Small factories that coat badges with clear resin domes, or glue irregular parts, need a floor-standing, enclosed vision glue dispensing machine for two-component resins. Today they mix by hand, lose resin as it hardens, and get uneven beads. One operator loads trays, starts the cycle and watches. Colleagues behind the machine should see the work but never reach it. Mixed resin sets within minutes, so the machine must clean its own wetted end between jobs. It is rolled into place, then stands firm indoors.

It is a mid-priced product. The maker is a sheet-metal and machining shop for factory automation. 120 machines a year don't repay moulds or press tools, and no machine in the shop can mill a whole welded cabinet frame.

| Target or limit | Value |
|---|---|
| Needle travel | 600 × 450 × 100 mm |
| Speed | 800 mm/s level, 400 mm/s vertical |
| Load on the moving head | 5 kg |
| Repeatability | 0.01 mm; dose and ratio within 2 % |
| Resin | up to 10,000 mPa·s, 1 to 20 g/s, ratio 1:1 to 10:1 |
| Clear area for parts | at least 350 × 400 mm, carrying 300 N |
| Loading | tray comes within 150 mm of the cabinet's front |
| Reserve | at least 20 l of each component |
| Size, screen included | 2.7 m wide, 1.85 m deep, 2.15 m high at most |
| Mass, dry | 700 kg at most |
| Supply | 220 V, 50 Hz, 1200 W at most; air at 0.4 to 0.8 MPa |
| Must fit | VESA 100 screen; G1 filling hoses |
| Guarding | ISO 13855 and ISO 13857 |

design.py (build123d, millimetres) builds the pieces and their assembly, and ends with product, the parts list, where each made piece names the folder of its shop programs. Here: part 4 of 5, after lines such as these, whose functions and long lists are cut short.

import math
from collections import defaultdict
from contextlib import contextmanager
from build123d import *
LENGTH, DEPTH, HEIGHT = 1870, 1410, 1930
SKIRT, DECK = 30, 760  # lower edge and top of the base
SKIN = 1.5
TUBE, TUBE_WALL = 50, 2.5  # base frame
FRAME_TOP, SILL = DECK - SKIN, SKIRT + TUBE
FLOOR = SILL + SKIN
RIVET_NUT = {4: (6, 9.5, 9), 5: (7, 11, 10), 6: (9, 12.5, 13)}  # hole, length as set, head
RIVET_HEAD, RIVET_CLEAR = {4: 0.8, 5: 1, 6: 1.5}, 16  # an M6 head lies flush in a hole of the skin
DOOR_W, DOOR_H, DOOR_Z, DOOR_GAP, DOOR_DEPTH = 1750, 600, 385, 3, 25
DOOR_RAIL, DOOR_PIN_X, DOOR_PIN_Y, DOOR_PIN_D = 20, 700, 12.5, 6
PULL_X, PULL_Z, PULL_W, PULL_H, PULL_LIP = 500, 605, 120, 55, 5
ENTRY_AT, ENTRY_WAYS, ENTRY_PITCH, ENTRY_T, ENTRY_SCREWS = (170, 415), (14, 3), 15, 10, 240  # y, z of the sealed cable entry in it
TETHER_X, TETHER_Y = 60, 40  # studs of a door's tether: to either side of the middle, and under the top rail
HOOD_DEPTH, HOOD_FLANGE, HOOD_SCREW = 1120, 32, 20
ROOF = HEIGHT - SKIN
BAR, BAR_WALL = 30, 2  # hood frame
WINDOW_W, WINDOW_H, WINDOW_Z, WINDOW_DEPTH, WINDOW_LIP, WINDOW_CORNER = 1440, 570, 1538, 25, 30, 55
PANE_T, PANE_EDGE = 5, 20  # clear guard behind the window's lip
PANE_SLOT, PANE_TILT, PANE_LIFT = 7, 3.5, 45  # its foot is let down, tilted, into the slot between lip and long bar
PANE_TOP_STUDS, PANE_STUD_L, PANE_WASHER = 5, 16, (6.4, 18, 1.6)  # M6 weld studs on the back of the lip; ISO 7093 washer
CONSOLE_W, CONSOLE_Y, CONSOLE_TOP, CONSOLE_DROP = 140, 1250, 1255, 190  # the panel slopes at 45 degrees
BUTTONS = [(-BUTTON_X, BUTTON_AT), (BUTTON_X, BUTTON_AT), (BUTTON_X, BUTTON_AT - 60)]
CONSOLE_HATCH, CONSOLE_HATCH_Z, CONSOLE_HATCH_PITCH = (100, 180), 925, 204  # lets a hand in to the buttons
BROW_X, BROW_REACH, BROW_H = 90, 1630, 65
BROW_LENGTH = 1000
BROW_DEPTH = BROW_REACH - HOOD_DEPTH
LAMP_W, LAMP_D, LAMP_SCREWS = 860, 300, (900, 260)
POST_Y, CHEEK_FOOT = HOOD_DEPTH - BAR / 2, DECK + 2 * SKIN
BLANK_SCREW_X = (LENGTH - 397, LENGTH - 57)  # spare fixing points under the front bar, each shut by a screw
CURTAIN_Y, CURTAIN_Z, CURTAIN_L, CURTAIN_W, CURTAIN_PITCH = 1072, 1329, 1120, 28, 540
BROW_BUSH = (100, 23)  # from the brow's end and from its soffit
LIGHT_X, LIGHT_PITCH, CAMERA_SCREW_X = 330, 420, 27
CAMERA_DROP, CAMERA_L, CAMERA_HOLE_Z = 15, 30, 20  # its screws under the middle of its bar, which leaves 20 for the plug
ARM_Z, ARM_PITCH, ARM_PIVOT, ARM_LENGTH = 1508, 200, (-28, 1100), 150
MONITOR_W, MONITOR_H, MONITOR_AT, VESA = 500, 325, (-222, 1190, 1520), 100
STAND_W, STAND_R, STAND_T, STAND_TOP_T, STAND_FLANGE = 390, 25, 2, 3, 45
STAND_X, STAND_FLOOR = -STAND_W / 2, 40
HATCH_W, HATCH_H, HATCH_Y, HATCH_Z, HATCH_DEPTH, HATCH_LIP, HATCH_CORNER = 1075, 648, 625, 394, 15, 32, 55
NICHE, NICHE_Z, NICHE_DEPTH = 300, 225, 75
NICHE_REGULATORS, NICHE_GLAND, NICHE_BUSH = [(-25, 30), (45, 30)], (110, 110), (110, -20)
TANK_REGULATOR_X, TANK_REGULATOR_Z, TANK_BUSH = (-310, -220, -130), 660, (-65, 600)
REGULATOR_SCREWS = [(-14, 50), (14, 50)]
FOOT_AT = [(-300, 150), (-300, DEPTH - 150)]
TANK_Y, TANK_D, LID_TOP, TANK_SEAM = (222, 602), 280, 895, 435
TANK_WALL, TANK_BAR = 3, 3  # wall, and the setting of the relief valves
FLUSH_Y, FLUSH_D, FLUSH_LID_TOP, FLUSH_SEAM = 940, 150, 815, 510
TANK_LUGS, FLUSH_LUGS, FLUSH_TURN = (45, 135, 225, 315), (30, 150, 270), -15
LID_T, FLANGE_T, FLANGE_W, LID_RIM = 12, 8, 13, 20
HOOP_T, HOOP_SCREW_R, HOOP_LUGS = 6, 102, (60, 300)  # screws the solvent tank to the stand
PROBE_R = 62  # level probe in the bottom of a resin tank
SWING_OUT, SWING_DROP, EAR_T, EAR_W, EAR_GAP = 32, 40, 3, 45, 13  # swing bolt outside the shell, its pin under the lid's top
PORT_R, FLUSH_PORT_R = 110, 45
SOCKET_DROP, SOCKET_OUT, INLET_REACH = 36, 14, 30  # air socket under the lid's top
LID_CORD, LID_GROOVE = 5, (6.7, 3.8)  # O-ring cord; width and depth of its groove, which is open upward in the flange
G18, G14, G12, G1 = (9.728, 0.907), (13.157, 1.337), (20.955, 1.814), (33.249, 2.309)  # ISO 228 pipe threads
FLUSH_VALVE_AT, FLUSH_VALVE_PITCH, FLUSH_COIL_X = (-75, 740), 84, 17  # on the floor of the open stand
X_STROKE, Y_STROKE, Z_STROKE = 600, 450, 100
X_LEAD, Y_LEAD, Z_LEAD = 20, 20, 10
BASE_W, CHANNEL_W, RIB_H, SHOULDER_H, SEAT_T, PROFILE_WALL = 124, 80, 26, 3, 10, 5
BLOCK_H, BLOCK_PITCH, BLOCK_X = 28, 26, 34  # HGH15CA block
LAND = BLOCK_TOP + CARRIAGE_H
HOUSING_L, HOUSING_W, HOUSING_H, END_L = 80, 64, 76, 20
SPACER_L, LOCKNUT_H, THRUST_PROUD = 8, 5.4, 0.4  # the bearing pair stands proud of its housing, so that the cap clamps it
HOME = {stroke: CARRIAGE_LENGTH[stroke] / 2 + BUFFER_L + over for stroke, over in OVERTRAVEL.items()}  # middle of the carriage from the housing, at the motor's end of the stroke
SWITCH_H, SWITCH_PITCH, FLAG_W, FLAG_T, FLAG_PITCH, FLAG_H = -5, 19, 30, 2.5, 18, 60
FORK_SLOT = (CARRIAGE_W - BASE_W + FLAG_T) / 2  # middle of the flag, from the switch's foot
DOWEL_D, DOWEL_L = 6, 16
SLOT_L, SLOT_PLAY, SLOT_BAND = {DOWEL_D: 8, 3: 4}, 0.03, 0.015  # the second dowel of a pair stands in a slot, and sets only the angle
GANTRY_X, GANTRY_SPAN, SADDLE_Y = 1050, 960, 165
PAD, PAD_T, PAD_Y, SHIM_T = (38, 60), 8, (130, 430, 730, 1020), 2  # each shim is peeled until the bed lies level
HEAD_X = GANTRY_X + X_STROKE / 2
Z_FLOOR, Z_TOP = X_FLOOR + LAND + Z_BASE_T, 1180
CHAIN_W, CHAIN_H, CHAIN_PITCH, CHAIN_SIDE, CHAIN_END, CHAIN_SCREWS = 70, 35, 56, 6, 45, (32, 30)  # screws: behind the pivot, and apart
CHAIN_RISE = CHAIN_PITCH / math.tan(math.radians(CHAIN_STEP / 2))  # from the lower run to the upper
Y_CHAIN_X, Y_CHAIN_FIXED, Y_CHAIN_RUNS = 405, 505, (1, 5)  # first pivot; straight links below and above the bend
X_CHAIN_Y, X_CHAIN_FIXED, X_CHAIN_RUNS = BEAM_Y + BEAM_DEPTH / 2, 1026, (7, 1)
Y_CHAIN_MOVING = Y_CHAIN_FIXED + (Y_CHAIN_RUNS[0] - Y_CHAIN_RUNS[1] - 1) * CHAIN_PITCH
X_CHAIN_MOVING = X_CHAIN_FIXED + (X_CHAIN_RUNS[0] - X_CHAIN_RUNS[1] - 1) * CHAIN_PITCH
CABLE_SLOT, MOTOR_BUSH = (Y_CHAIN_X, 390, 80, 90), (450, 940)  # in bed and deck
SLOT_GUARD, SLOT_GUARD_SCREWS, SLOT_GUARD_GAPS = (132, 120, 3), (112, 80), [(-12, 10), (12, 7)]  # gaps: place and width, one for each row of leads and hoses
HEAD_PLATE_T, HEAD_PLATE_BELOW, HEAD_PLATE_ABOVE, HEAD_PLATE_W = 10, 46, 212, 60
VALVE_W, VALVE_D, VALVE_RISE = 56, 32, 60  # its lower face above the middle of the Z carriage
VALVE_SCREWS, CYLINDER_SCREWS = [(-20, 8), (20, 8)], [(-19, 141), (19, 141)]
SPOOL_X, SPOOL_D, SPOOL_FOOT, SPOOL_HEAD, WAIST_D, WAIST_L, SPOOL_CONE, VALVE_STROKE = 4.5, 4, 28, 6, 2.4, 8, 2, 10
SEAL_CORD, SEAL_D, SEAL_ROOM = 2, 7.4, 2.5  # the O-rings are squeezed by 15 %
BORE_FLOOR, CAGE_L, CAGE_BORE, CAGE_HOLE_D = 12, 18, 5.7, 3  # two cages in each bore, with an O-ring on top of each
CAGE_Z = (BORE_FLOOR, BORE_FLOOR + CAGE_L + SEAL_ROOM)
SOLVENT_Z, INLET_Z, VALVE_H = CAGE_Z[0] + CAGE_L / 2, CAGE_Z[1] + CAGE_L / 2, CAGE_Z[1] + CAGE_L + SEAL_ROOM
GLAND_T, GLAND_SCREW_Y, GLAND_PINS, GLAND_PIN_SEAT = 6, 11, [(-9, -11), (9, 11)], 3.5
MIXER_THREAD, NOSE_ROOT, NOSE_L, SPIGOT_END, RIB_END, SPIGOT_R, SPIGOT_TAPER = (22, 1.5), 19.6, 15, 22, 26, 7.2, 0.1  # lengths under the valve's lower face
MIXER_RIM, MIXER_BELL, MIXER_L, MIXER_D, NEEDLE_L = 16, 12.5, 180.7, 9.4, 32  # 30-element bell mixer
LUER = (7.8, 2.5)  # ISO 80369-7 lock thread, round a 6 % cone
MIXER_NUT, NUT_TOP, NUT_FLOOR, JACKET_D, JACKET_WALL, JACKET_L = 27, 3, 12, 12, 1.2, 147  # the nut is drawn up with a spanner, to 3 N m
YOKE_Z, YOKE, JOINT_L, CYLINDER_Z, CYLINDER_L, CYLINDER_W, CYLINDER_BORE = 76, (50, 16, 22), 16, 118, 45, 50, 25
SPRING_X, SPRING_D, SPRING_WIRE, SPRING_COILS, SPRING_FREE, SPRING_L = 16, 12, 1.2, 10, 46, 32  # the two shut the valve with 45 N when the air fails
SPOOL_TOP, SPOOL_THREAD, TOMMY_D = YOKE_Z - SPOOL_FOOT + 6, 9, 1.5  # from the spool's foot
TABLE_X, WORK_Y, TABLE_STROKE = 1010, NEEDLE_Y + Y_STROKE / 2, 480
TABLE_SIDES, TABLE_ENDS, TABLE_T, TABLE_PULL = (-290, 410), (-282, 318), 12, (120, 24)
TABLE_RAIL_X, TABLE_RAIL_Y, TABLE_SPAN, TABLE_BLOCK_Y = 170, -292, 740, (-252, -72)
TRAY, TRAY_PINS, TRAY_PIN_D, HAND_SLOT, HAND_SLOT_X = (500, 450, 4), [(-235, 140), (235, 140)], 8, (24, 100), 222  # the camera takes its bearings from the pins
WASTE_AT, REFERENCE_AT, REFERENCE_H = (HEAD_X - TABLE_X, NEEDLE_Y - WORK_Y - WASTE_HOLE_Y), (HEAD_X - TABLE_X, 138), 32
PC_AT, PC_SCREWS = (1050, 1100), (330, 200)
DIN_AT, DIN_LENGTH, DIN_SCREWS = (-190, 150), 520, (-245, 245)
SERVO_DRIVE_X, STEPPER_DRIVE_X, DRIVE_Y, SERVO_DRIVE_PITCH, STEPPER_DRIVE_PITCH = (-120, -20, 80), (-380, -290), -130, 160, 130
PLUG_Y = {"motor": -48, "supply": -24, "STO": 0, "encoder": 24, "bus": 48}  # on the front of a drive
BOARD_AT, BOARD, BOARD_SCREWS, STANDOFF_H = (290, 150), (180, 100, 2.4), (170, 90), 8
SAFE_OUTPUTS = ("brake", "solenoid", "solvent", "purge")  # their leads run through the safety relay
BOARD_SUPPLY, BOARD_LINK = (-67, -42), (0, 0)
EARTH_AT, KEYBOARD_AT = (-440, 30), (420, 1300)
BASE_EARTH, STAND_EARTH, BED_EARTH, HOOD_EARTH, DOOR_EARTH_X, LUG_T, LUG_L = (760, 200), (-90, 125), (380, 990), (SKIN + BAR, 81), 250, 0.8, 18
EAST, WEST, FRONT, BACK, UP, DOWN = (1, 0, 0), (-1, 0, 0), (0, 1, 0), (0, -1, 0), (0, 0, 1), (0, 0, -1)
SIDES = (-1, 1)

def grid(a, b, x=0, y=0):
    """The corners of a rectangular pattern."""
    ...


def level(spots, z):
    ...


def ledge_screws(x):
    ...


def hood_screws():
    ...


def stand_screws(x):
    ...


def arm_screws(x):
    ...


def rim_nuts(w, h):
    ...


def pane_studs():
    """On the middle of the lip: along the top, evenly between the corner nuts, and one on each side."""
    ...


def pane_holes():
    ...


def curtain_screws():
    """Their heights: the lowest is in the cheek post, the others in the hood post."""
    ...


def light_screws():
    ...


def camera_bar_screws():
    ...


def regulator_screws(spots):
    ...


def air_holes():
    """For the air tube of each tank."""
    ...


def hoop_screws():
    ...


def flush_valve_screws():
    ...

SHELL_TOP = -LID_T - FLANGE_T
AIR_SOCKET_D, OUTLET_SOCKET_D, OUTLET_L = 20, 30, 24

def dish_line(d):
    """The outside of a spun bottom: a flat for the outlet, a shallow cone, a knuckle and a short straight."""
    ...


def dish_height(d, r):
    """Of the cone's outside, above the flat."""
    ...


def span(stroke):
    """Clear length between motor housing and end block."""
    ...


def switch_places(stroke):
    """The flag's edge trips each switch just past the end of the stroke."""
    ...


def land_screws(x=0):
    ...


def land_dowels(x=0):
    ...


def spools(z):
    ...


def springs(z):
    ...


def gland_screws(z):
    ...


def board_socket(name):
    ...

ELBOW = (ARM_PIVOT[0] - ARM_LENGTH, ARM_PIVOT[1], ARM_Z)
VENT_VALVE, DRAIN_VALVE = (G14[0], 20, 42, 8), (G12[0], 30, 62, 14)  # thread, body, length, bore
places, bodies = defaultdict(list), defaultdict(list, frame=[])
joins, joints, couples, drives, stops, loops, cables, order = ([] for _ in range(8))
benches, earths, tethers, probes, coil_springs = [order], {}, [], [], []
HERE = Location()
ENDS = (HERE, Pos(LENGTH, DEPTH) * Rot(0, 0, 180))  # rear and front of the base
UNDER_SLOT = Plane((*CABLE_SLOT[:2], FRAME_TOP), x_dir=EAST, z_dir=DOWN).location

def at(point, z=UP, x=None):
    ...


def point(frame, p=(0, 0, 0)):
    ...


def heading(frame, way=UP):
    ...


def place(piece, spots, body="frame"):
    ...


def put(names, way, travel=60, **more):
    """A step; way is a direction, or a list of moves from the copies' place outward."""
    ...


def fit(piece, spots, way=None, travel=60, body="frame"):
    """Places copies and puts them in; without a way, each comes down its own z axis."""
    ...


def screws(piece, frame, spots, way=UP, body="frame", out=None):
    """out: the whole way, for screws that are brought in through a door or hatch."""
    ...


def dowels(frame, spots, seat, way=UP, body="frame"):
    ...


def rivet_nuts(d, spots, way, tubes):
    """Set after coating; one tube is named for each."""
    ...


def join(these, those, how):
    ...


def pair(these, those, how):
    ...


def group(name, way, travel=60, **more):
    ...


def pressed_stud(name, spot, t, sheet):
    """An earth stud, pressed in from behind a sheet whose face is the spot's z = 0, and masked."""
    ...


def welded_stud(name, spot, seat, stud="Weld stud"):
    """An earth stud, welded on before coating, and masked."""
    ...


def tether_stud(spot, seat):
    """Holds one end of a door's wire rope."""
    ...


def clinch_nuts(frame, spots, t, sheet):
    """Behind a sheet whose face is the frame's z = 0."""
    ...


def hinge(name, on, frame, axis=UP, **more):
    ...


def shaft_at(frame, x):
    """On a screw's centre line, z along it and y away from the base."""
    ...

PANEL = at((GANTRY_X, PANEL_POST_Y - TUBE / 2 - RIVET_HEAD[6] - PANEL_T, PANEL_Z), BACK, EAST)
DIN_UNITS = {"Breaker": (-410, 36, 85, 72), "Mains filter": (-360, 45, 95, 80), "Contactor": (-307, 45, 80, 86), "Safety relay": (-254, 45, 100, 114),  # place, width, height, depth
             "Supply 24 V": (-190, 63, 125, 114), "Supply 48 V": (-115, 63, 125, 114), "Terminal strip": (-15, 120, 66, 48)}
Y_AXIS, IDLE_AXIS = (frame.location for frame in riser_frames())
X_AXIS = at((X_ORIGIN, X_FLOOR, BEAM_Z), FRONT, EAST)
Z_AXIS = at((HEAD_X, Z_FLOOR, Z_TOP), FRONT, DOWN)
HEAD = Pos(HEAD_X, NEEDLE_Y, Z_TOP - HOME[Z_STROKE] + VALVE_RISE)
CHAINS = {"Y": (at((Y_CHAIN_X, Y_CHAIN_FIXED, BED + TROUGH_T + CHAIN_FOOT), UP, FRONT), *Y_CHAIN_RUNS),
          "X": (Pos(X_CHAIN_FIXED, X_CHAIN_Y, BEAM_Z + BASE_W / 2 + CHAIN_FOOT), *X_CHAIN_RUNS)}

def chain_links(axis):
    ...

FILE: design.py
def build_head():
    plate = at((HEAD_X, Z_FLOOR + LAND, Z_TOP - HOME[Z_STROKE]), FRONT, WEST)
    with group("head plate", FRONT):
        head_plate = fit("Head plate", [plate], body="head")
        dowels(plate, [(y, x, 0) for x, y in land_dowels()], head_plate[0], DOWN, "head")
    screws("Screw M5x20", plate, [(y, x, HEAD_PLATE_T) for x, y in land_screws()], body="head")
    with group("glue valve", FRONT):
        body = fit("Valve body", [HEAD], body="head")
        for z in CAGE_Z:
            fit("Seal cage", [HEAD * Pos(*p) for p in spools(z)], body="head")
            fit("Spool seal", [HEAD * Pos(*p) for p in spools(z + CAGE_L + SEAL_ROOM / 2)], body="head")
        join(fit("Small dowel", [HEAD * Pos(x, y, VALVE_H - 5) for x, y in GLAND_PINS], travel=15, body="head"), body, "press")
        fit("Valve gland", [HEAD * Pos(0, 0, VALVE_H)], body="head")
        screws("Screw M4x12", HEAD, gland_screws(VALVE_H + GLAND_T), body="head")
        fit("Glue elbow", [HEAD * at((s * VALVE_W / 2, 0, INLET_Z), (s, 0, 0), UP) for s in SIDES], travel=15, body="head")
        for s, name in zip(SIDES, ("Check valve tee", "Check valve")):
            fit(name, [HEAD * at((s * VALVE_W / 2, 0, SOLVENT_Z), (s, 0, 0), FRONT)], travel=15, body="head")
        pair_of_springs = fit("Valve spring", [HEAD * Pos(*p) for p in springs(VALVE_H)], body="head")
        with group("valve actuator", UP):
            cylinder = put(place("Cylinder", [HEAD * Pos(0, 0, CYLINDER_Z)], "head") + place("Piston rod", [HEAD * Pos(0, 0, CYLINDER_Z)], "spools"), UP)
            fit("Floating joint", [HEAD * Pos(0, 0, YOKE_Z + YOKE[2])], DOWN, body="spools")
            fit("Valve yoke", [HEAD * Pos(0, 0, YOKE_Z)], DOWN, body="spools")
            for tag, spot in zip("AB", spools(SPOOL_FOOT)):
                with group("spool " + tag, DOWN):
                    fit("Valve spool", [HEAD * Pos(*spot)], body="spools")
                    fit("Spool nut", [HEAD * at((*spot[:2], YOKE_Z), DOWN)], UP, 15, "spools")
        with group("mixer", DOWN, 30):
            fit("Static mixer", [HEAD * Pos(0, 0, -MIXER_RIM)], body="head")
            with group("mixer sleeve", DOWN, 200):
                nut = fit("Mixer nut", [HEAD], body="head")
                join(fit("Mixer jacket", [HEAD * Pos(0, 0, -MIXER_RIM - MIXER_BELL - 0.5 - JACKET_L)], DOWN, 20, "head"), nut, "glue")
            fit("Dispensing needle", [HEAD * Pos(0, 0, -MIXER_RIM - MIXER_L)], DOWN, 15, "head")
    screws("Screw M5x40", HEAD, [(x, VALVE_D / 2, z) for x, z in VALVE_SCREWS + CYLINDER_SCREWS], FRONT, "head")
    joints.append({"name": "valve", "type": "slide", "on": "head", "moves": "spools", "at": point(HEAD, (0, 0, YOKE_Z)), "axis": UP, "range": [-VALVE_STROKE, 0]})
    coil_springs.extend({"copy": name, "from": ["head", point(HEAD, foot)], "to": ["spools", point(HEAD, top)]}
                        for name, foot, top in zip(pair_of_springs, springs(VALVE_H), springs(VALVE_H + SPRING_L)))
    # It opens with 196 N at 0.4 MPa and 392 N at 0.8, against 78 N from the springs, 20 N from the seals and 65 N from 26 bar under the spools.
    drives.append({"joint": "valve", "by": cylinder, "rated": 196, "peak": 392, "speed": 200})


CONSOLES = [at((x, CONSOLE_Y, CONSOLE_TOP), (0, 1, 1), EAST) for x in (CONSOLE_W / 2, LENGTH - CONSOLE_W / 2)]
CONSOLE_BUTTONS = (("Function button", "Stop button", "Start button"), ("Stop button", "Start button", "Key switch"))
CURTAINS = [at((LENGTH / 2 + s * (LENGTH / 2 - SKIN - BAR - RIVET_HEAD[4]), POST_Y, CURTAIN_Z), (-s, 0, 0), BACK) for s in SIDES]
CONSOLE_COVERS = [at((x, DEPTH, CONSOLE_HATCH_Z), FRONT, WEST) for x in (CONSOLE_W / 2, LENGTH - CONSOLE_W / 2)]
BAR_Z, CAMERA_BAR_Y = ROOF - BAR / 2, WORK_Y - 14.5 - 12 - RIVET_HEAD[4] - BAR / 2
CAMERA = Pos(GANTRY_X, WORK_Y, BAR_Z - CAMERA_DROP - CAMERA_HOLE_Z)
BROW = at((BROW_X + BROW_LENGTH / 2, HOOD_DEPTH + BROW_DEPTH / 2, HEIGHT), DOWN, EAST)


def fit_pane(back):
    """A fixed guard, fitted after coating: it comes off only with tools, from inside the light curtain. back: the inner face of the window's lip.
    Nuts and screws are drawn up to 2 N m, without threadlocker, which crazes polycarbonate."""
    swing = {"at": point(back, (0, SKIN - WINDOW_H / 2, 0)), "axis": WEST, "angle": PANE_TILT}
    lift = [round(v, 2) for v in Vector(0, 0, PANE_LIFT).rotate(Axis.X, -PANE_TILT)]
    put(place("Window pane", [back]), [lift, [0, 100, 0], [0, 0, -100], [0, 1600, 0]], turn=swing)
    fit("Pane washer", [back * Pos(*p) for p in level(pane_holes(), PANE_T)], travel=PANE_STUD_L)
    fit("Lock nut M6", [back * Pos(*p) for p in level(pane_studs(), PANE_T + PANE_WASHER[2])], travel=PANE_STUD_L)
    screws("Screw M6x12", back, level(rim_nuts(WINDOW_W, WINDOW_H), PANE_T + PANE_WASHER[2]))


def build_hood():
    """TIG welded at its corners, ground flush and powder coated as one."""
    sides_x, soffit_frame = (SKIN + BAR / 2, LENGTH - SKIN - BAR / 2), BROW * Pos(0, 0, BROW_H)
    window = at((LENGTH / 2, 2 * SKIN + WINDOW_DEPTH, WINDOW_Z), BACK, EAST)
    behind_lip = window * Rot(0, 180, 0)
    with group("hood", UP, 750):
        rear = fit("Hood rear wall", [HERE])
        frame = fit("Window rim", [window], FRONT)
        sides = fit("Hood monitor side", [HERE], WEST) + fit("Hood far side", [Pos(LENGTH, 0)], EAST)
        ledges = fit("Ledge bar", [at((x, SKIN, CONSOLE_TOP - BAR / 2), FRONT, EAST) for x in sides_x], UP, 700)
        bars = fit("Long bar", [at((SKIN, 2 * SKIN + WINDOW_DEPTH + PANE_SLOT + BAR / 2, CONSOLE_TOP + BAR / 2), EAST, FRONT)], UP, 700)
        cheeks, posts = (fit(name, [Pos(x, POST_Y, z) * Rot(0, 0, turn) for x, turn in zip(sides_x, (0, 180))], FRONT, 400) for name, z in (("Cheek post", CHEEK_FOOT), ("Hood post", CONSOLE_TOP)))
        bars += fit("Front bar", [at((SKIN, POST_Y, BAR_Z), EAST, BACK)], UP)
        eaves = fit("Roof bar", [at((x, SKIN, BAR_Z), FRONT, EAST) for x in sides_x], UP)
        bearer = fit("Camera bar", [Pos(0, CAMERA_BAR_Y, BAR_Z)])
        roof = fit("Roof", [Pos(LENGTH / 2, HOOD_DEPTH / 2, ROOF)])
        boxes = fit("Console box", [HERE], EAST) + fit("Far console box", [Pos(LENGTH, 0)], WEST)
        cover_screws = [(0, s * CONSOLE_HATCH_PITCH / 2) for s in SIDES]
        for box, hatch in zip(boxes, CONSOLE_COVERS):
            clinch_nuts(hatch, cover_screws, SKIN, [box])
        panels = fit("Console panel", CONSOLES, FRONT)
        brow = fit("Brow", [BROW], FRONT)
        with group("soffit", DOWN):
            soffit = fit("Brow soffit", [soffit_frame * Pos(0, 0, -SKIN)])
            clinch_nuts(soffit_frame, grid(*LAMP_SCREWS), SKIN, soffit)
        join(frame + sides + roof, rear, "weld")
        join(bars + roof, sides, "weld")
        for k in (0, 1):
            join([ledges[k], cheeks[k], posts[k], eaves[k], boxes[k], panels[k]], [sides[k]], "weld")
            join([cheeks[k]], [ledges[k]], "weld")
            join([posts[k]], [ledges[k], bars[1]], "weld")
            join([eaves[k]], bearer + bars[1:], "weld")
        pair(panels, boxes, "weld")
        join(roof + brow, bars[1:], "weld")
        join(soffit, brow, "weld")
        join(fit("Clinch nut M6", [window * Pos(*p) for p in level(rim_nuts(WINDOW_W, WINDOW_H), SKIN)], travel=10), frame, "press")
        join(fit("Pane stud", [behind_lip * Pos(*p) for p in pane_studs()], travel=15), frame, "weld")  # by capacitor discharge, which leaves the lip's face unmarked
        welded_stud("hood", at((*HOOD_EARTH, CONSOLE_TOP - BAR / 2), EAST, DOWN), ledges[:1])
        rivet_nuts(5, arm_screws(SKIN), WEST, 2 * posts[:1])
        rivet_nuts(4, [(x, CAMERA_BAR_Y + BAR / 2, BAR_Z) for x in camera_bar_screws()], FRONT, bearer * len(camera_bar_screws()))
        rivet_nuts(5, [(x, POST_Y, ROOF - BAR) for x in BLANK_SCREW_X], DOWN, 2 * bars[1:])
        screws("Button screw M5x12", HERE, [(x, POST_Y, ROOF - BAR - RIVET_HEAD[5]) for x in BLANK_SCREW_X], DOWN)
        for curtain, x, s, cheek, post in zip(CURTAINS, sides_x, SIDES, cheeks, posts):
            rivet_nuts(4, [(x - s * BAR / 2, POST_Y, z) for z in curtain_screws()], (-s, 0, 0), [cheek, post, post])
            fit("Light curtain", [curtain], [[-s * 200, 0, 0], [0, 0, -1200]])
            screws("Screw M4x12", curtain, [(0, z - CURTAIN_Z, 3) for z in curtain_screws()])
        join(fit("Short cable bush", [at((BROW_X + BROW_BUSH[0], HOOD_DEPTH, HEIGHT - BROW_H + BROW_BUSH[1]), BACK)], travel=15), brow, "snap")
        for console, row in zip(CONSOLES, CONSOLE_BUTTONS):
            for name, spot in zip(row, BUTTONS):
                fit(name, [console * Pos(*spot)], travel=50)
            fit("Button nut", [console * at(p, DOWN) for p in level(BUTTONS, -SKIN)], [[0, -32, -32], [0, 0, -500]])
        fit_pane(behind_lip)
    for spots, inward in ((hood_screws()[:3], [0, 50 + PANE_SLOT, 0]), (hood_screws()[3:6], [150, 0, 0]), (hood_screws()[6:], [-150, 0, 0])):
        screws("Button screw M6x16", HERE, level(spots, DECK + SKIN), out=[[0, 0, 100], inward, [0, 0, 640], [0, 1600, 0]])

    face, from_front = at((GANTRY_X, CAMERA_BAR_Y + BAR / 2 + RIVET_HEAD[4], BAR_Z), FRONT, WEST), [[0, 60, 0], [0, 0, -200], [0, 1100, 0]]
    with group("camera", from_front):
        fit("Camera mount", [face])
        camera = fit("Camera", [CAMERA], FRONT)
        screws("Screw M3x8", face, [(s * 10, -CAMERA_DROP, 7) for s in SIDES], DOWN)
        fit("Lens", [CAMERA], DOWN)
        join(fit("Camera plug", [CAMERA * Pos(0, 0, CAMERA_L)], travel=20), camera, "clamp")
    screws("Screw M4x25", face, [(s * CAMERA_SCREW_X, 0, 12) for s in SIDES], out=from_front)
    fit("Light bar", [face * Pos(s * LIGHT_X, 0) for s in SIDES], from_front)
    screws("Button screw M4x12", face, [(GANTRY_X - x, 0, 3) for x in light_screws()], out=from_front)
    fit("Brow lamp", [soffit_frame])
    screws("Button screw M4x10", soffit_frame, level(grid(*LAMP_SCREWS), 3))
    fit("Console cover", CONSOLE_COVERS)
    for hatch in CONSOLE_COVERS:
        screws("Button screw M4x8", hatch, level(cover_screws, SKIN))

    pivot = Pos(*ARM_PIVOT, ARM_Z)
    arm = put(place("Arm wall plate", [pivot]) + place("Upper arm", [pivot], "monitor arm") + place("Forearm", [Pos(*ELBOW)], "monitor"), WEST)
    screws("Screw M5x16", HERE, arm_screws(-4), WEST)
    screen = at(MONITOR_AT, FRONT, WEST)
    fit("Monitor", [screen], body="monitor")
    screws("Button screw M4x10", screen, level(grid(VESA, VESA), -3), DOWN, "monitor")
    hinge("monitor arm", "frame", pivot, range=[-90, 90], holds_by=arm[:2])
    hinge("monitor", "monitor arm", Pos(*ELBOW), range=[-15, 90], holds_by=arm[1:])
    join(fit("Keyboard", [Pos(*KEYBOARD_AT, DECK)]), ["Deck-1"], "rests")


def fit_ball_valve(name, kind, handle, spot, sizes, turn):
    """turn: the handle's angle from open."""
    stem = spot * Pos(sizes[1] / 2 + 5, 0, sizes[2] / 2)
    unit = put(place(kind, [spot]) + place(handle, [stem * Rot(turn, 0, 0)], name), heading(spot), 20)
    hinge(name, "frame", stem, EAST, range=sorted((0, -turn or 90)), holds_by=unit)


def build_tank(name, kind, frame, d, height, turns, tube_way):
    """TIG welded, then polished. It hangs in the stand's top."""
    foot = math.sqrt((d / 2) ** 2 - (EAR_GAP / 2) ** 2)
    roots = [frame * Rot(0, 0, turn) * Pos(foot, 0) for turn in turns]
    low = frame * Pos(0, 0, -height - dish_line(d)[-1][1])
    inlet = frame * at((0, d / 2, -SOCKET_DROP), FRONT, tube_way)
    with group(name, UP, height + 100):
        wall = fit(kind + " shell", [frame])
        hoop = fit("Flush hoop", [frame * Pos(0, 0, DECK - FLUSH_LID_TOP)], DOWN, height) if kind == "Flush" else []
        bottom = fit(kind + " bottom", [low], DOWN)
        join(fit("Outlet socket", [low], DOWN), bottom, "weld")
        fall = dish_height(d, d / 2) / (d / 2 - dish_line(d)[1][0])
        welded_stud(name, low * at((d / 4, 0, dish_height(d, d / 4)), (fall, 0, -1), FRONT), bottom, "Tank stud")
        if kind == "Tank":  # a second socket of the same kind takes the level probe
            socket = low * at((0, PROBE_R, dish_height(d, PROBE_R) + 1), DOWN)
            join(fit("Air socket", [socket]), bottom, "weld")
            fit("Level probe", [socket * Pos(0, 0, SOCKET_OUT)], travel=70)
            probes.append(point(socket, (0, 0, SOCKET_OUT + 38)))
        flange = fit(kind + " flange", [frame * Pos(0, 0, SHELL_TOP)])
        join(hoop + bottom + flange + fit("Air socket", [inlet]), wall, "weld")
        ears = [name for root in roots for name in fit(kind + " ear", [root * Pos(0, s * (EAR_GAP + EAR_T) / 2) for s in SIDES], heading(root, EAST))]
        join(ears, wall + flange + hoop, "weld")
        join([] if hoop else ears, ["Stand top-1"], "rests")
        pins = [root * Pos(SWING_OUT, 0, -SWING_DROP) for root in roots]
        fit("Swing bolt", pins)
        fit("Screw M10x35", [pin * at((0, EAR_GAP / 2 + EAR_T, 0), FRONT) for pin in pins], travel=40)
        fit("Lock nut M10", [pin * at((0, -EAR_GAP / 2 - EAR_T, 0), BACK) for pin in pins], travel=20)
    fit("Air inlet", [inlet * Pos(0, 0, SOCKET_OUT)], travel=10)
    fit(kind + " lid seal", [frame * Pos(0, 0, -LID_T - LID_GROOVE[1] / 2)])
    return [root * Pos(SWING_OUT, 0) for root in roots], point(low, (0, 0, -OUTLET_L))


FLUSH_TOP = Pos(STAND_X, FLUSH_Y, FLUSH_LID_TOP) * Rot(0, 0, FLUSH_TURN)
FLUSH_VALVE = Pos(*FLUSH_VALVE_AT, STAND_FLOOR + STAND_T)
NICHE_BACK = at((STAND_X, STAND_T + NICHE_DEPTH, NICHE_Z), BACK, EAST)
STAND_FRONT = [at((x, DEPTH, TANK_REGULATOR_Z), FRONT, WEST) for x in TANK_REGULATOR_X]


def build_stand():
    hatch = at((STAND_T + HATCH_DEPTH + SKIN - STAND_W, HATCH_Y, HATCH_Z), WEST, BACK)
    with group("stand", WEST):
        wrap = fit("Stand wrap", [HERE])
        frame = fit("Hatch rim", [hatch], EAST)
        niche = fit("Niche", [NICHE_BACK * Pos(0, 0, -STAND_T)], FRONT)
        floor = fit("Stand floor", [Pos(0, 0, STAND_FLOOR)], DOWN)
        join(fit("Foot boss", [at((x, y, STAND_FLOOR), DOWN) for x, y in FOOT_AT]), floor, "weld")
        top = fit("Stand top", [Pos(0, 0, DECK)])
        join(frame + niche + floor + top, wrap, "weld")
        join(fit("Small cable bush", [Pos(x, y, DECK) for x, y in air_holes()], travel=15), top, "snap")
        clinch_nuts(NICHE_BACK, regulator_screws(NICHE_REGULATORS), STAND_T, niche)
        for spot in STAND_FRONT:
            clinch_nuts(spot, REGULATOR_SCREWS, STAND_T, wrap)
        pressed_stud("stand", Pos(*STAND_EARTH, STAND_FLOOR + STAND_T), STAND_T, floor)
        join(fit("Clinch nut M6", [hatch * Pos(*p) for p in level(rim_nuts(HATCH_W, HATCH_H), SKIN)], travel=10), frame, "press")
        join(fit("Clinch nut M6", [at(p, DOWN) for p in level(hoop_screws(), DECK - STAND_TOP_T)], travel=10), top, "press")
        clinch_nuts(Pos(0, 0, STAND_FLOOR + STAND_T), flush_valve_screws(), STAND_T, floor)
        fit("Stand foot", [Pos(*p) for p in FOOT_AT], DOWN, 80)
    for x, y, z in stand_screws(-STAND_T):
        screws("Button screw M6x16", HERE, [(x, y, z)], WEST, out=[[-22, 0, 0], [0, HATCH_Y - y, 0], [0, 0, HATCH_Z - z], [-450, 0, 0]])
    for x, y, z in ledge_screws(-STAND_TOP_T):
        screws("Button screw M6x16", HERE, [(x, y, z)], WEST, out=[[-22, 0, 0], [0, 0, HATCH_Z - z], [-450, 0, 0]])
    through_hatch = [[0, 0, 150], [-450, 0, 0]]
    with group("flush valve", through_hatch):
        fit("Solvent valve", [FLUSH_VALVE])
        fit("Air switch", [FLUSH_VALVE * Pos(FLUSH_COIL_X, 19, 27)])
    screws("Button screw M4x10", HERE, level(flush_valve_screws(), STAND_FLOOR + STAND_T + 3), out=through_hatch)
    fit("Cord gland", [NICHE_BACK * Pos(*NICHE_GLAND)], travel=20)
    fit("Gland nut", [NICHE_BACK * at((*NICHE_GLAND, -STAND_T), DOWN)], travel=12)
    join(fit("Cable bush", [NICHE_BACK * Pos(*NICHE_BUSH)], travel=15), niche, "snap")
    join(fit("Cable bush", [at((TANK_BUSH[0], DEPTH, TANK_BUSH[1]), FRONT)], travel=15), wrap, "snap")
    for k, spot in enumerate([NICHE_BACK * Pos(*p) for p in NICHE_REGULATORS] + STAND_FRONT):
        fit("Regulator" if k else "Filter regulator", [spot], travel=90)
        screws("Button screw M4x6", spot, level(REGULATOR_SCREWS, 2))

    for tag, y, turn in zip("AB", TANK_Y, (0, 180)):
        frame = Pos(STAND_X, y, LID_TOP)
        bolts, (x, _, z) = build_tank("tank " + tag, "Tank", frame, TANK_D, LID_TOP - TANK_SEAM, TANK_LUGS, DOWN)
        top = frame * Rot(0, 0, turn)
        with group("lid " + tag, UP):
            join(fit("Tank lid", [top]), fit("Fill neck", [top * Pos(0, PORT_R)]), "weld")
            fit("Steel fill cap" if turn else "Plastic fill cap", [top * Pos(0, PORT_R, 41)])
            fit("Plug G12", [top])
            fit("Plug G14", [top * Pos(PORT_R, 0)])
            vent = at(point(top, (-PORT_R, 0, 0)), UP, EAST if turn else BACK)
            fit_ball_valve("vent " + tag, "Vent valve", "Red handle" if turn else "Black handle", vent, VENT_VALVE, 0 if turn else 90)
        fit("Eye nut", [bolt * Rot(0, 0, twist - bolt.orientation.Z) for bolt, twist in zip(bolts, (-25, -20, -30 if not turn else 45, -25 if not turn else 30))])
        fit_ball_valve("outlet " + tag, "Outlet valve", "Brown handle", at((x, y, z), DOWN, BACK), DRAIN_VALVE, -90)
        fit("Strainer", [at((x, y, z - DRAIN_VALVE[2]), DOWN, EAST)], travel=20)
        fit("Tank elbow", [at((x, y, z - DRAIN_VALVE[2] - 65), DOWN, EAST)], travel=20)

    bolts, (x, y, z) = build_tank("solvent tank", "Flush", FLUSH_TOP, FLUSH_D, FLUSH_LID_TOP - FLUSH_SEAM, FLUSH_LUGS, WEST)
    screws("Button screw M6x16", HERE, level(hoop_screws(), DECK + HOOP_T))
    with group("solvent lid", UP):
        fit("Flush lid", [FLUSH_TOP])
        fit("Plug G12", [FLUSH_TOP])
        fit_ball_valve("vent C", "Vent valve", "Red handle", at(point(FLUSH_TOP, (FLUSH_PORT_R, 0, 0)), UP, WEST), VENT_VALVE, 90)
    fit("Eye nut", [bolt * Rot(0, 0, twist - bolt.orientation.Z) for bolt, twist in zip(bolts, (60, -20, -20))])
    fit_ball_valve("outlet C", "Outlet valve", "Green handle", at((x, y, z), DOWN, BACK), DRAIN_VALVE, -90)
    fit("Tank elbow", [at((x, y, z - DRAIN_VALVE[2]), DOWN, EAST)], travel=20)

def build_slot_guard():
    """Slid in under the deck once leads and hoses are laid, through the rear door's opening."""
    way_out = [[0, 0, -300], [0, -800, 0]]
    fit("Slot guard", [UNDER_SLOT], [[-100, 0, 0], *way_out])
    screws("Button screw M4x8", UNDER_SLOT, level(grid(*SLOT_GUARD_SCREWS), SLOT_GUARD[2]), out=way_out)


def build_doors():
    """Each stands on two pins in the sill and swings shut onto two magnets. A wire rope catches it at 10 degrees; with that unhooked it lifts out.
    They need no key: all live parts behind them are finger-safe, and the couplings are covered."""
    for k, (end, name) in enumerate(zip(ENDS, ("rear door", "front door"))):
        swing = {"at": point(end, (LENGTH / 2, DOOR_PIN_Y - 6, SILL)), "axis": heading(end, EAST), "angle": 8}
        with group(name, [[0, 0, 14], [100 * v for v in heading(end, BACK)]], turn=swing):
            door = fit("Door", [end * at((LENGTH / 2, 0, DOOR_Z), FRONT, WEST)])
            rise = (DOOR_H - DOOR_RAIL) / 2 - DOOR_GAP
            rails = fit("Door rail", [end * Pos(LENGTH / 2, SKIN + DOOR_RAIL / 2, DOOR_Z + s * rise) for s in SIDES], heading(end, FRONT))
            join(rails, door, "weld")
            join(fit("Door pin", [end * Pos(LENGTH / 2 + s * DOOR_PIN_X, DOOR_PIN_Y, SILL) for s in SIDES], DOWN, 15), rails[:1], "weld")
            join(fit("Door pull", [end * at((LENGTH / 2 + s * PULL_X, 0, PULL_Z), BACK, EAST) for s in SIDES], travel=25), door, "snap")
            welded_stud(name, end * Pos(LENGTH / 2 + DOOR_EARTH_X, SKIN + DOOR_RAIL / 2, DOOR_Z - rise + DOOR_RAIL / 2), rails[:1])
            tether_stud(end * at((LENGTH / 2 - TETHER_X, SKIN + DOOR_RAIL, DOOR_Z + rise), FRONT, EAST), rails[1:])
        sag = pass_through("frame", point(end, (LENGTH / 2, TETHER_Y - 8, DOOR_Z + rise - 38)), heading(end, WEST))
        cable(2, STAINLESS, [pass_through("frame", point(tethers[k]), heading(tethers[k], EAST)), sag, pass_through("frame", point(tethers[-1]), heading(tethers[-1], WEST))])
        join(door, [f"Door magnet-{2 * k + n}" for n in (1, 2)], "magnet")


# ================================================================ materials, finishes and bought parts
GREY, ALUMINIUM, STAINLESS = "#94958f paint", "aluminium", "stainless steel"
MADE = {
    ("mild steel S235", GREY): "Stand post, Corner post, Panel post, Sill rail, Top rail, Pump tube, Floor tube, Hood tube, Stand tube, Bed tube, Castor plate, Bed pad, Catch tab, Door rail, Door pin, "
                               "Ledge bar, Long bar, Front bar, Roof bar, Hood post, Cheek post, Camera bar, Foot boss",
    ("steel DC01", GREY): "Floor pan, Partition, Deck, Door skin, Stand side skin, Fan side skin, Door, Hood rear wall, Hood monitor side, Hood far side, Roof, Window rim, Console box, "
                          "Far console box, Console panel, Console cover, Brow, Brow soffit, Stand wrap, Stand top, Stand floor, Hatch rim, Niche",
    ("mild steel S235", "#2b2c2b paint"): "Chain arm, Chain trough, Chain mast",
    ("mild steel S235", "blackened steel"): "Flag, Bearing cap, Table stop",
    ("spring steel", "zinc steel"): "Valve spring",
    ("steel C45", "blackened steel"): "Bearing spacer",
    ("galvanised steel DX51D", "zinc steel"): "Electrical plate",
    ("aluminium 6063-T6", ALUMINIUM): "Drive riser, Idle riser, Beam, Beam bracket",
    ("aluminium 6061-T6", ALUMINIUM): "Bed, Z base, Carriage, Y carriage, Nut housing, Head plate, Work table, Pump plate, Camera mount, Valve yoke, Mixer nut",
    ("aluminium 6061-T6", "#26282a anodised aluminium"): "Motor housing, Pump housing, End block",
    ("aluminium 5052-H32", ALUMINIUM): "X cover, Y cover, Z cover, Idle cover, Coupling guard, Slot guard, Tray",
    ("stainless steel 304", STAINLESS): "Tank shell, Tank bottom, Tank flange, Tank lid, Tank ear, Flush shell, Flush bottom, Flush flange, Flush hoop, Flush lid, Flush ear, Outlet socket, "
                                        "Air socket, Fill neck, Valve body, Valve gland, Valve spool, Seal cage, Mixer jacket, Needle reference",
    ("FR4", "green"): "IO board",
    ("PC", "clear"): "Window pane",
}


def folder(piece):
    return piece.lower().replace(" ", "_")


def thread(male, size, start, end):
    d, pitch = size
    return {"male": male, "d": d, "pitch": pitch, "from": list(start), "to": list(end)}


def on_z(male, size, z0, z1, spots=((0, 0),)):
    return [thread(male, size, (x, y, z0), (x, y, z1)) for x, y in spots]


def bought(name, finish, material, grams, threads=None, **more):
    return {"bought": name, "finish": finish, "material": material, "grams": grams, **({"threads": threads} if threads else {}), **more}


def valve_threads(size, sizes):
    return on_z(True, size, 0, -0.65 * size[0]) + on_z(False, size, sizes[2], sizes[2] - 0.75 * size[0])


M3, M4, M5, M6, M10, M12, M22 = (3, 0.5), (4, 0.7), (5, 0.8), (6, 1), (10, 1.5), (12, 1.75), (22, 1)
BLACK, WHITE, STEEL, BRASS, PLASTIC = "black plastic", "#e4e4de plastic", "steel", "brass", "ABS"
SERVOS = {"X": ("200 W 0.64 N m", 90, 850), "Y": ("400 W 1.27 N m", 110, 1250), "Z": ("200 W 0.64 N m with 24 V brake", 115, 1300)}
VENT, OUTLET, ARM = "ball valve G1/4, brass, PTFE seats", "ball valve G1/2, brass, PTFE seats", "monitor swing arm with friction torque hinges, VESA 75/100"
PUMP, LARGE_PUMP = [f"gear metering pump {cc} cc, stainless, with pressure switch and built-in relief valve set to 28 bar" for cc in (6, 8)]
PUMP_MOTOR = "closed-loop stepper motor 48 V 2 N m with 5:1 planetary reducer"
CHAIN = "drag chain 25x57, pitch 56, R105, with end brackets and tie combs"
CYLINDER, THRUST_BEARING = f"free-mount air cylinder, {CYLINDER_BORE} bore, {VALVE_STROKE} stroke", "7001AC angular contact ball bearing 12x28x8, sealed"
BOUGHT = {
    "Dowel": {"bought": f"ISO2338 {DOWEL_D}x{DOWEL_L}"}, "Lock nut M10": {"bought": "ISO7040 M10", "finish": STAINLESS}, "Lock nut M4": {"bought": "ISO10511 M4"},
    "Spool nut": {"bought": "ISO4032 M3", "finish": STAINLESS}, "Small dowel": {"bought": "ISO2338 3x8", "finish": STAINLESS}, "Lock nut M5": {"bought": "ISO7040 M5"},
    "Tray pin": bought(f"bullet-nosed locating pin {TRAY_PIN_D} mm, hardened, with a {DOWEL_D} r6 shank", STEEL, "tool steel O1", 5),
    "Shim": bought(f"laminated peel-off shim {PAD[0]}x{PAD[1]}x{SHIM_T}, layers of 0.05", STAINLESS, "stainless steel 304", 35),
    "Tank stud": bought("ISO 13918 PT M5x12 weld stud, A2", STAINLESS, "stainless steel 304", 2, on_z(True, M5, 12, LUG_T)),
    "Tether eye": bought("swaged eye M5 of a 2 mm wire-rope tether, 175 long, with a snap hook", STAINLESS, "stainless steel 304", 1.5),
    "Bearing locknut": bought("self-locking slotted bearing nut M12x1", STEEL, STEEL, 10, on_z(False, (12, 1), 0, LOCKNUT_H)),
    "Weld stud": bought("ISO 13918 PT M5x12 weld stud", STEEL, "mild steel S235", 2, on_z(True, M5, 12, LUG_T)),
    "Pane stud": bought(f"ISO 13918 PT M6x{PANE_STUD_L} weld stud", STEEL, "mild steel S235", 4, on_z(True, M6, PANE_STUD_L, LUG_T)),
    "Pane washer": bought("ISO 7093 large washer M6", "zinc steel", STEEL, 2.8), "Lock nut M6": {"bought": "ISO7040 M6"},
    "Ring terminal": bought("crimp ring terminal M5, 2.5 mm2, serrated", "zinc steel", "copper", 1),
    "Clinch nut M4": {"bought": "CLINCH M4"}, "Clinch nut M6": {"bought": "CLINCH M6"}, "Standoff": {"bought": "STANDOFF M3x10"},
    "Earth stud": {"bought": "STUD M5x12"}, "Earth nut": {"bought": "ISO4032 M5"},
    "Tail bearing outer ring": {"bought": "BEARING 6000"}, "Tail bearing inner ring": {"bought": "BEARING 6000"},
    "Spool seal": {"bought": f"ORING {SPOOL_D}x{SEAL_CORD}", "material": "rubber EPDM"},
    "Tank lid seal": {"bought": "ORING 285x5", "material": "rubber FKM"}, "Flush lid seal": {"bought": "ORING 155x5", "material": "rubber EPDM"},
    "Thrust bearing outer ring": bought(THRUST_BEARING, STEEL, "bearing steel 100Cr6", 14), "Thrust bearing inner ring": bought(THRUST_BEARING, STEEL, "bearing steel 100Cr6", 7),
    "Circlip": bought("DIN 471 circlip 10x1", "blackened steel", "spring steel", 0.4, flexible=True),
    "Guide block": bought("HGH15CA recirculating ball guide block with wipers", STEEL, STEEL, 180, on_z(False, M4, BLOCK_H, BLOCK_H - 5.5, grid(BLOCK_PITCH, BLOCK_PITCH))),
    "Coupling": bought("clamp-hub disc coupling 32 mm, 5 N m, bores 14 and 10", ALUMINIUM, ALUMINIUM, 55),
    "Pump coupling": bought("clamp-hub disc coupling 32 mm, 5 N m, bores 14 and 10 with keyways", ALUMINIUM, ALUMINIUM, 55),
    "Air plug": bought("quick-coupling nipple for 8 mm air hose", "chrome", BRASS, 25),
    "Buffer": bought("urethane buffer 12x9 with M4 stud", "#d9a520 plastic", "TPU", 2, on_z(True, M4, 0, -6)),
    "Fork switch": bought("photoelectric fork sensor 24 V NPN", BLACK, PLASTIC, 5),
    "Chain link": bought(CHAIN, "#161716 plastic", "PA6-GF30", 46), "Chain fixed end": bought(CHAIN, "#161716 plastic", "PA6-GF30", 35),
    "Chain moving end": bought(CHAIN, "#161716 plastic", "PA6-GF30", 35),
    "Mains plug": bought("three-pin mains plug 250 V 10 A, moulded on its cord", BLACK, "PVC", 40),
    "Gear pump": bought(PUMP, STAINLESS, "stainless steel 316", 1800), "Gear pump shaft": bought(PUMP, STAINLESS, "stainless steel 316", 50),
    "Large gear pump": bought(LARGE_PUMP, STAINLESS, "stainless steel 316", 1800), "Large gear pump shaft": bought(LARGE_PUMP, STAINLESS, "stainless steel 316", 50),
    "Pump motor": bought(PUMP_MOTOR, "black paint", STEEL, 2100), "Pump motor shaft": bought(PUMP_MOTOR, STEEL, STEEL, 85),
    "Cylinder": bought(CYLINDER, ALUMINIUM, ALUMINIUM, 170), "Piston rod": bought(CYLINDER, STEEL, STAINLESS, 35, on_z(True, M6, -4, -11)),
    "Floating joint": bought("floating joint M6 for an air cylinder, 0.5 offset", STEEL, STEEL, 20, on_z(True, M6, 0, -7) + on_z(False, M6, JOINT_L, JOINT_L - 9)),
    "Static mixer": bought("static mixer, 30 elements, bell inlet, Luer-lock outlet", "#e8e6dc plastic", "PP", 9, on_z(False, LUER, 2 - MIXER_L, 10 - MIXER_L)),
    "Dispensing needle": bought("all-metal dispensing needle 14G x 25, Luer lock", STAINLESS, "stainless steel 304", 3, on_z(True, LUER, 10, 2)),
    "Glue elbow": bought("compression elbow G1/4 for 3/8 inch hose", STAINLESS, "stainless steel 316", 45, on_z(True, G14, 0, -8)),
    "Check valve": bought("check valve G1/8 for 6 mm tube", STAINLESS, "stainless steel 316", 22, on_z(True, G18, 0, -5.5)),
    "Check valve tee": bought("check valve G1/8 with a branch tee for 6 mm tube", STAINLESS, "stainless steel 316", 32, on_z(True, G18, 0, -5.5)),
    "Solenoid valve": bought("5/2 solenoid air valve 24 V 2.5 W, spring return", "#77797a paint", ALUMINIUM, 120),
    "Solvent valve": bought("solvent and air flush block: two 2/2 solenoid valves 24 V 6 W with check valves, stainless, EPDM", STAINLESS, STAINLESS, 950,
                            on_z(False, G18, 27, 19, [(FLUSH_COIL_X, 19)])),
    "Air switch": bought("air pressure switch G1/8, 24 V, set to 0.35 MPa", BRASS, BRASS, 35, on_z(True, G18, 0, -6)),
    "Level probe": bought("capacitive level switch G1/4, 24 V NPN", STAINLESS, "stainless steel 316", 70, on_z(True, G14, 0, -10)),
    "Table sensor": bought("inductive sensor 18x18x36, 24 V NPN, 4 mm", BLACK, PLASTIC, 25),
    "Cable entry": bought(f"split cable entry frame with {math.prod(ENTRY_WAYS)} sealing inserts", BLACK, "PA6 V0", 160),
    "Waste box": bought("waste box 1.5 l, conductive PP, with a pierced lid", BLACK, "PP", 170),
    "Castor": bought("levelling castor with screw-down foot, 250 kg", "#d8d4c4 paint", ALUMINIUM, 750),
    "Stand foot": bought("levelling foot M12, 40 mm pad", "zinc steel", STEEL, 130, on_z(True, M12, 21, STAND_FLOOR + STAND_T)),
    "Door pull": bought("recessed door pull 120x55, snap-in", "chrome", PLASTIC, 30),
    **dict.fromkeys(("Door magnet", "Table magnet"), bought("pot magnet catch 20 mm, 60 N, with M5 stud", "zinc steel", STEEL, 45, on_z(True, M5, 0, -8))),
    "Cable bush": bought("snap-in cable bush 32 mm", BLACK, "PA6", 3), "Small cable bush": bought("snap-in cable bush 14 mm", BLACK, "PA6", 1),
    "Short cable bush": bought("snap-in cable bush 14 mm, for 1.5 mm sheet", BLACK, "PA6", 1),
    "Cord gland": bought("cable gland M20", BLACK, "PA6", 10, on_z(True, (20, 1.5), 0, -10)), "Gland nut": bought("gland locknut M20x1.5", BLACK, "PA6", 2, on_z(False, (20, 1.5), 0, 5)),
    "Fan": bought("fan 120x25, 24 V 4 W", BLACK, "PBT-GF30", 160),
    "Stop button": bought("emergency stop button 22 mm, latching, 2 NC", "#d0103a plastic", PLASTIC, 60, on_z(True, M22, 0, -14)),
    "Start button": bought("push button 22 mm, green, 1 NO", "green plastic", PLASTIC, 35, on_z(True, M22, 0, -14)),
    "Function button": bought("push button 22 mm, blue, 1 NO", "blue plastic", PLASTIC, 35, on_z(True, M22, 0, -14)),
    "Key switch": bought("key switch 22 mm, 2 NO", BLACK, PLASTIC, 50, on_z(True, M22, 0, -14)),
    "Button nut": bought("ring nut M22x1", BLACK, "PA6", 2, on_z(False, M22, 0, 6)),
    "Light curtain": bought(f"safety light curtain bar {CURTAIN_L} mm, 14 mm resolution, 24 V 5 W, type 4, with side brackets", "#2b2c2b paint", ALUMINIUM, 1150),
    "Light bar": bought("LED bar light 400 mm, 24 V 12 W", WHITE, ALUMINIUM, 350), "Brow lamp": bought("LED panel light 860x300, 24 V 24 W", WHITE, ALUMINIUM, 1500),
    "Camera": bought("CCD camera 29 mm, 2/3 inch, C-mount, GigE with PoE, 3 W", "black paint", ALUMINIUM, 70,
                     on_z(False, (25.4, 0.794), 0, 5) + [thread(False, M3, (s * 10, -14.5, CAMERA_HOLE_Z), (s * 10, -9.5, CAMERA_HOLE_Z)) for s in SIDES]),
    "Camera plug": bought("right-angle RJ45 plug with its latch clip, moulded on its lead", BLACK, "PVC", 8),
    "Lens": bought("C-mount lens 12 mm", "black paint", ALUMINIUM, 60, on_z(True, (25.4, 0.794), 0, 4)),
    "Arm wall plate": bought(ARM, "#171918 paint", STEEL, 520), "Upper arm": bought(ARM, "#171918 paint", ALUMINIUM, 600), "Forearm": bought(ARM, "#171918 paint", ALUMINIUM, 450),
    "Monitor": bought("monitor 21.5 inch, 220 V 22 W, VESA 100", "#1b1e1c plastic", PLASTIC, 2600, on_z(False, M4, 0, 10, grid(VESA, VESA))),
    "Keyboard": bought("USB keyboard with touchpad", BLACK, PLASTIC, 520),
    "PC": bought("industrial PC with SSD and 6-axis motion card, 220 V 90 W", "#303234 paint", ALUMINIUM, 5200),
    "DIN rail": bought("DIN rail 35x7.5", "zinc steel", STEEL, 170),
    "Breaker": bought("residual-current breaker with overcurrent trip, 2-pole, 230 V 10 A 30 mA", WHITE, "PA6 V0", 220),
    "Mains filter": bought("mains filter 250 V 10 A", "zinc steel", STEEL, 350),
    "Contactor": bought("contactor 12 A with mirror contact, coil 24 V", "#55585a plastic", "PA6 V0", 480),
    "Safety relay": bought("configurable safety relay 24 V, PL e: 3 two-channel inputs, 4 safe transistor outputs with delay, 4 NO contacts", "#e0b010 plastic", "PA6 V0", 330),
    "Supply 24 V": bought("power supply 230 V to 24 V 10 A, fused", ALUMINIUM, ALUMINIUM, 1000), "Supply 48 V": bought("power supply 230 V to 48 V 5 A, fused", ALUMINIUM, ALUMINIUM, 1000),
    "Terminal strip": bought("rail terminal blocks 2.5 mm2, 20 ways", "#8b8d8e plastic", "PA6 V0", 200),
    "Servo drive": bought("AC servo drive 230 V 400 W, 2.8 A rated, 10 A peak, two-channel STO", "#26282a plastic", "PC-ABS V0", 900),
    "Stepper drive": bought("closed-loop stepper drive 48 V 6 A, two-channel STO", "#26282a plastic", ALUMINIUM, 320),
    "Swing bolt": bought("DIN 444 eye bolt M10x65, A2", STAINLESS, "stainless steel 304", 55, on_z(True, M10, 65, 25)),
    "Eye nut": bought("DIN 582 eye nut M10, A2", STAINLESS, "stainless steel 304", 75, on_z(False, M10, 0, 12)),
    "Vent valve": bought(VENT, BRASS, BRASS, 75, valve_threads(G14, VENT_VALVE)), "Outlet valve": bought(OUTLET, BRASS, BRASS, 210, valve_threads(G12, DRAIN_VALVE)),
    "Red handle": bought(VENT, "#d8241c plastic", STEEL, 14), "Black handle": bought(VENT, BLACK, STEEL, 14),
    "Brown handle": bought(OUTLET, "#5a3a14 plastic", STEEL, 22), "Green handle": bought(OUTLET, "#1f4a38 plastic", STEEL, 22),
    "Strainer": bought("Y strainer G1/2, brass", BRASS, BRASS, 230, on_z(True, G12, 0, -13) + on_z(False, G12, 65, 50)),
    "Tank elbow": bought("compression elbow G1/2", STAINLESS, "stainless steel 316", 130, on_z(True, G12, 0, -13)),
    "Air inlet": bought(f"push-in elbow G1/4 with {TANK_BAR} bar relief valve", STAINLESS, BRASS, 50, on_z(True, G14, 0, -8)),
    "Plug G14": bought("socket plug G1/4 with seal", "chrome", "stainless steel 304", 10, on_z(True, G14, 0, -9)),
    "Plug G12": bought("socket plug G1/2 with seal", "#3a3a38 paint", "stainless steel 304", 26, on_z(True, G12, 0, -9)),
    "Plastic fill cap": bought("pipe cap G1 with seal, PP", WHITE, "PP", 18, on_z(False, G1, -15, 0)),
    "Steel fill cap": bought("pipe cap G1 with seal, stainless", STAINLESS, "stainless steel 304", 85, on_z(False, G1, -15, 0)),
    "Filter regulator": bought("air filter regulator G1/4 with gauge, 1 MPa", "#1c1d1c plastic", ALUMINIUM, 280),
    "Regulator": bought("manifold air regulator G1/4 with gauge, 1 MPa, supply through its sides, outlet below", "#1c1d1c plastic", ALUMINIUM, 200),
}
for tag, stroke, lead in (("X", X_STROKE, X_LEAD), ("Y", Y_STROKE, Y_LEAD), ("Z", Z_STROKE, Z_LEAD)):
    spindle, servo = f"ball screw 16x{lead} C5 with nut, {span(stroke) + 65:.0f} long, ends machined", f"AC servo motor 60 mm 230 V {SERVOS[tag][0]}, 3000 rpm, 23-bit encoder"
    BOUGHT[tag + " ball screw"] = bought(spindle, STEEL, "bearing steel 100Cr6", round(1.45 * span(stroke) + 45), [thread(True, (12, 1), (-34, 0, 0), (-22, 0, 0))])
    BOUGHT[tag + " ball nut"] = bought(spindle, STEEL, "bearing steel 100Cr6", 240)
    BOUGHT[tag + " servo"] = bought(servo, "#1d1e1e paint", ALUMINIUM, SERVOS[tag][2] - 85)
    BOUGHT[tag + " servo shaft"] = bought(servo, STEEL, STEEL, 85)
for tag, length in (("X", span(X_STROKE)), ("Y", span(Y_STROKE)), ("Z", span(Z_STROKE)), ("Table", TABLE_SPAN)):
    BOUGHT[tag + " rail"] = bought(f"HGR15 profile rail, {length - 2:.0f} long", STEEL, "bearing steel 100Cr6", round(1.45 * length))
for size, wall, grams in ((M4, BAR_WALL, 1), (M5, BAR_WALL, 2), (M6, TUBE_WALL, 4)):
    BOUGHT[f"Rivet nut M{size[0]}"] = bought(f"blind rivet nut M{size[0]}, flat head", "zinc steel", STEEL, grams, on_z(False, size, -wall - 2, -RIVET_NUT[size[0]][1]), set=True)
SCREW_STANDARDS = {"Screw": "ISO4762", "Button screw": "ISO7380", "Countersunk screw": "ISO10642"}


def slot_width(spots, d):
    """The band of a dowel slot's width, stated at its far end."""
    hole, slot = (Vector(p) for p in spots)
    return {"features": [{"at": point(Pos(slot + (slot - hole).normalized() * SLOT_L[d] / 2)), "size": [-SLOT_BAND, SLOT_BAND]}]}


def piece_list():
    listed = {name: {"folder": folder(name), "material": material, "finish": finish} for (material, finish), names in MADE.items() for name in names.split(", ")} | BOUGHT
    for name in places:
        kind, _, size = name.rpartition(" ")
        if kind in SCREW_STANDARDS:
            listed[name] = {"bought": f"{SCREW_STANDARDS[kind]} {size}"}
    listed["Screw M10x35"]["finish"] = STAINLESS
    listed["Valve body"]["threads"] = (on_z(True, MIXER_THREAD, -NOSE_L, -NUT_TOP) + on_z(False, M4, VALVE_H, VALVE_H - 8, [p[:2] for p in gland_screws(0)])
                                       + [thread(False, size, (s * VALVE_W / 2, 0, z), (s * (VALVE_W / 2 - depth), 0, z)) for s in SIDES for size, z, depth in ((G14, INLET_Z, 11), (G18, SOLVENT_Z, 7))])
    listed["Mixer nut"]["threads"] = on_z(False, MIXER_THREAD, -NUT_TOP, -NUT_TOP - NOSE_L)
    listed["Valve yoke"]["threads"] = on_z(False, M3, 0, 7, [p[:2] for p in spools(0)]) + on_z(False, M6, YOKE[2], YOKE[2] - 9)
    listed["Valve spool"]["threads"] = on_z(True, M3, SPOOL_TOP, SPOOL_TOP - SPOOL_THREAD)
    listed["Needle reference"]["threads"] = on_z(True, M6, -10, -2)
    listed["Work table"]["threads"] = on_z(False, M6, TABLE_T, 0, [REFERENCE_AT])
    listed["Fill neck"]["threads"] = on_z(True, G1, 41, 25)
    return listed


# ================================================================ cables, tubes and hoses
RUBBER, GREY_LEAD, PTFE, EARTH = "black rubber", "#56585a plastic", "#dcdcd2 plastic", "#8fae22 plastic"
LANES = {"glue A": (-23, -6), "glue B": (-12, -6), "solvent": (-2, -6), "air": (6, -6), "Z motor": (14, -6), "X motor": (23, -6),  # across and up, in the drag chains
         "Z encoder": (-24, 6), "brake": (-17, 6), "solenoid": (-11, 6), "Z home": (-5, 6), "Z limit": (1, 6), "X home": (7, 6), "X limit": (13, 6), "X encoder": (22, 6)}
ENTRY_LEADS = ("bed", "hood", "stand", "Y motor", "X motor", "Z motor", "Y encoder", "X encoder", "Z encoder", "camera", "monitor", "keyboard", "mains", "monitor supply", "air",
               "A motor", "B motor", "table", "A encoder", "B encoder", "lamp", *SAFE_OUTPUTS, "stop 1", "reset", "curtain 1", "start 1", "light 1", "light 2", "level A", "level B",
               "Y home", "X home", "Z home", "Y limit", "X limit", "Z limit", "pressure A", "pressure B")  # through the partition, column by column from the rear
RELAY_LEADS = {-1: ("supply", "contactor", "servo STO", "stepper STO", "stop 1", "reset", "curtain 1", *SAFE_OUTPUTS),  # at its lower and its upper terminals
               1: ("stop 2", "curtain 2", "safety", *[name + " feed" for name in SAFE_OUTPUTS])}
DRIVES = dict(zip("ABYXZ", [(x, 92) for x in STEPPER_DRIVE_X] + [(x, 162) for x in SERVO_DRIVE_X]))
AXES = {"X": (X_AXIS, X_STROKE, 1), "Y": (Y_AXIS, Y_STROKE, -1), "Z": (Z_AXIS, Z_STROKE, -1)}


def pass_through(body, where, way):
    return [body, [round(v, 2) for v in Vector(where)], [round(v, 4) for v in Vector(way).normalized()]]


def run(*corners, body="frame", r=36):
    """Straight from corner to corner, and round each of them."""
    path = [Vector(c) for c in corners]
    legs = [b - a for a, b in zip(path, path[1:])]
    share = [leg.length * (0.95 if k in (0, len(legs) - 1) else 0.48) for k, leg in enumerate(legs)]
    stations = [(path[0], legs[0])]
    for k, (corner, before, after) in enumerate(zip(path[1:], legs, legs[1:])):
        cut = min(r * math.tan(math.radians(before.get_angle(after) / 2)), share[k], share[k + 1])
        if cut > 0.5:
            stations += [(corner - before.normalized() * cut, before), (corner + after.normalized() * cut, after)]
    return [pass_through(body, *station) for station in stations + [(path[-1], legs[-1])]]


def moves(start, *steps):
    """Corners from a start; a step such as ("z", 300) goes along one axis to that coordinate."""
    corners = [list(start)]
    for axis, value in steps:
        corner = [value if name == axis else old for name, old in zip("xyz", corners[-1])]
        if math.dist(corner, corners[-1]) > 0.01:
            corners.append(corner)
    return corners


def between(start, order_, end, *steps):
    """The steps, and then on to the end along the axes in the order given."""
    return moves(start, *steps, *[(axis, end["xyz".index(axis)]) for axis in order_])


def cable(d, finish, through):
    cables.append({"d": d, "finish": finish, "through": through})


def threaded(axis, lane):
    return [pass_through(name, point(spot, (CHAIN_PITCH / 2, *LANES[lane])), heading(spot, EAST)) for name, spot, _ in chain_links(axis)]


def to_beam(lane, start, *steps):
    """Up through the slot in the bed and through the Y chain. Gives the way so far, and where it comes out."""
    a, b = LANES[lane]
    mouth = point(CHAINS["Y"][0], (-CHAIN_END, a, b))
    way = run(*between(start, "zy", mouth, *steps, ("x", mouth[0]), ("y", CABLE_SLOT[1] - 2 * b))) + threaded("Y", lane)
    return way, point(CHAINS["Y"][0], (Y_CHAIN_MOVING - Y_CHAIN_FIXED - 20, a, CHAIN_RISE - b))


def to_carriage(lane, start, *steps):
    a, b = LANES[lane]
    way, out = to_beam(lane, start, *steps)
    way += run(*between(out, "yzx", point(CHAINS["X"][0], (-CHAIN_END, a, b))), body="beam") + threaded("X", lane)
    return way, point(CHAINS["X"][0], (X_CHAIN_MOVING - X_CHAIN_FIXED - 20, a, CHAIN_RISE - b))


def drive_plug(drive, plug):
    x, top = DRIVES[drive]
    return point(PANEL, (x, DRIVE_Y + PLUG_Y[plug], top))


def io(name):
    x, y = {"supply": BOARD_SUPPLY, "link": BOARD_LINK}.get(name) or board_socket(name)
    return point(PANEL, (BOARD_AT[0] + x, BOARD_AT[1] + y, STANDOFF_H + BOARD[2] + 5))


def terminal(unit, side, k=0, tier=None):
    x, _, h, d = DIN_UNITS[unit]
    return point(PANEL, (x + 8 * k, DIN_AT[1] + side * h / 2, d / 2 if tier is None else 25 + 20 * tier))


def relay(lead):
    side = 1 if lead in RELAY_LEADS[1] else -1
    tier, column = divmod(RELAY_LEADS[side].index(lead), 4)
    return terminal("Safety relay", side, 1.25 * (column - 1.5), tier)


def entry(lead, order_="yz"):
    """The steps that line a lead up with its hole in the partition."""
    column, row = divmod(ENTRY_LEADS.index(lead), ENTRY_WAYS[1])
    spot = dict(zip("yz", [middle + ENTRY_PITCH * (k - (ways - 1) / 2) for middle, k, ways in zip(ENTRY_AT, (column, row), ENTRY_WAYS)]))
    return [(axis, spot[axis]) for axis in order_]


def pc_socket(k):
    return PC_AT[0] + 40 * (k - 3), PC_AT[1] - 136, FLOOR + 50


def servo_socket(axis, plug, shift=0):
    length = SERVOS[axis][1]
    return point(shaft_at(AXES[axis][0], -HOUSING_L), (-10, 43, 37 - length + shift) if plug == "motor" else (10, 41, 12 - length))


def switch_lead(name):
    frame, stroke, side = AXES[name[0]]
    return point(frame, (switch_places(stroke)[name.endswith("limit")], side * (BASE_W / 2 + FORK_SLOT + 7), SWITCH_H - 3))
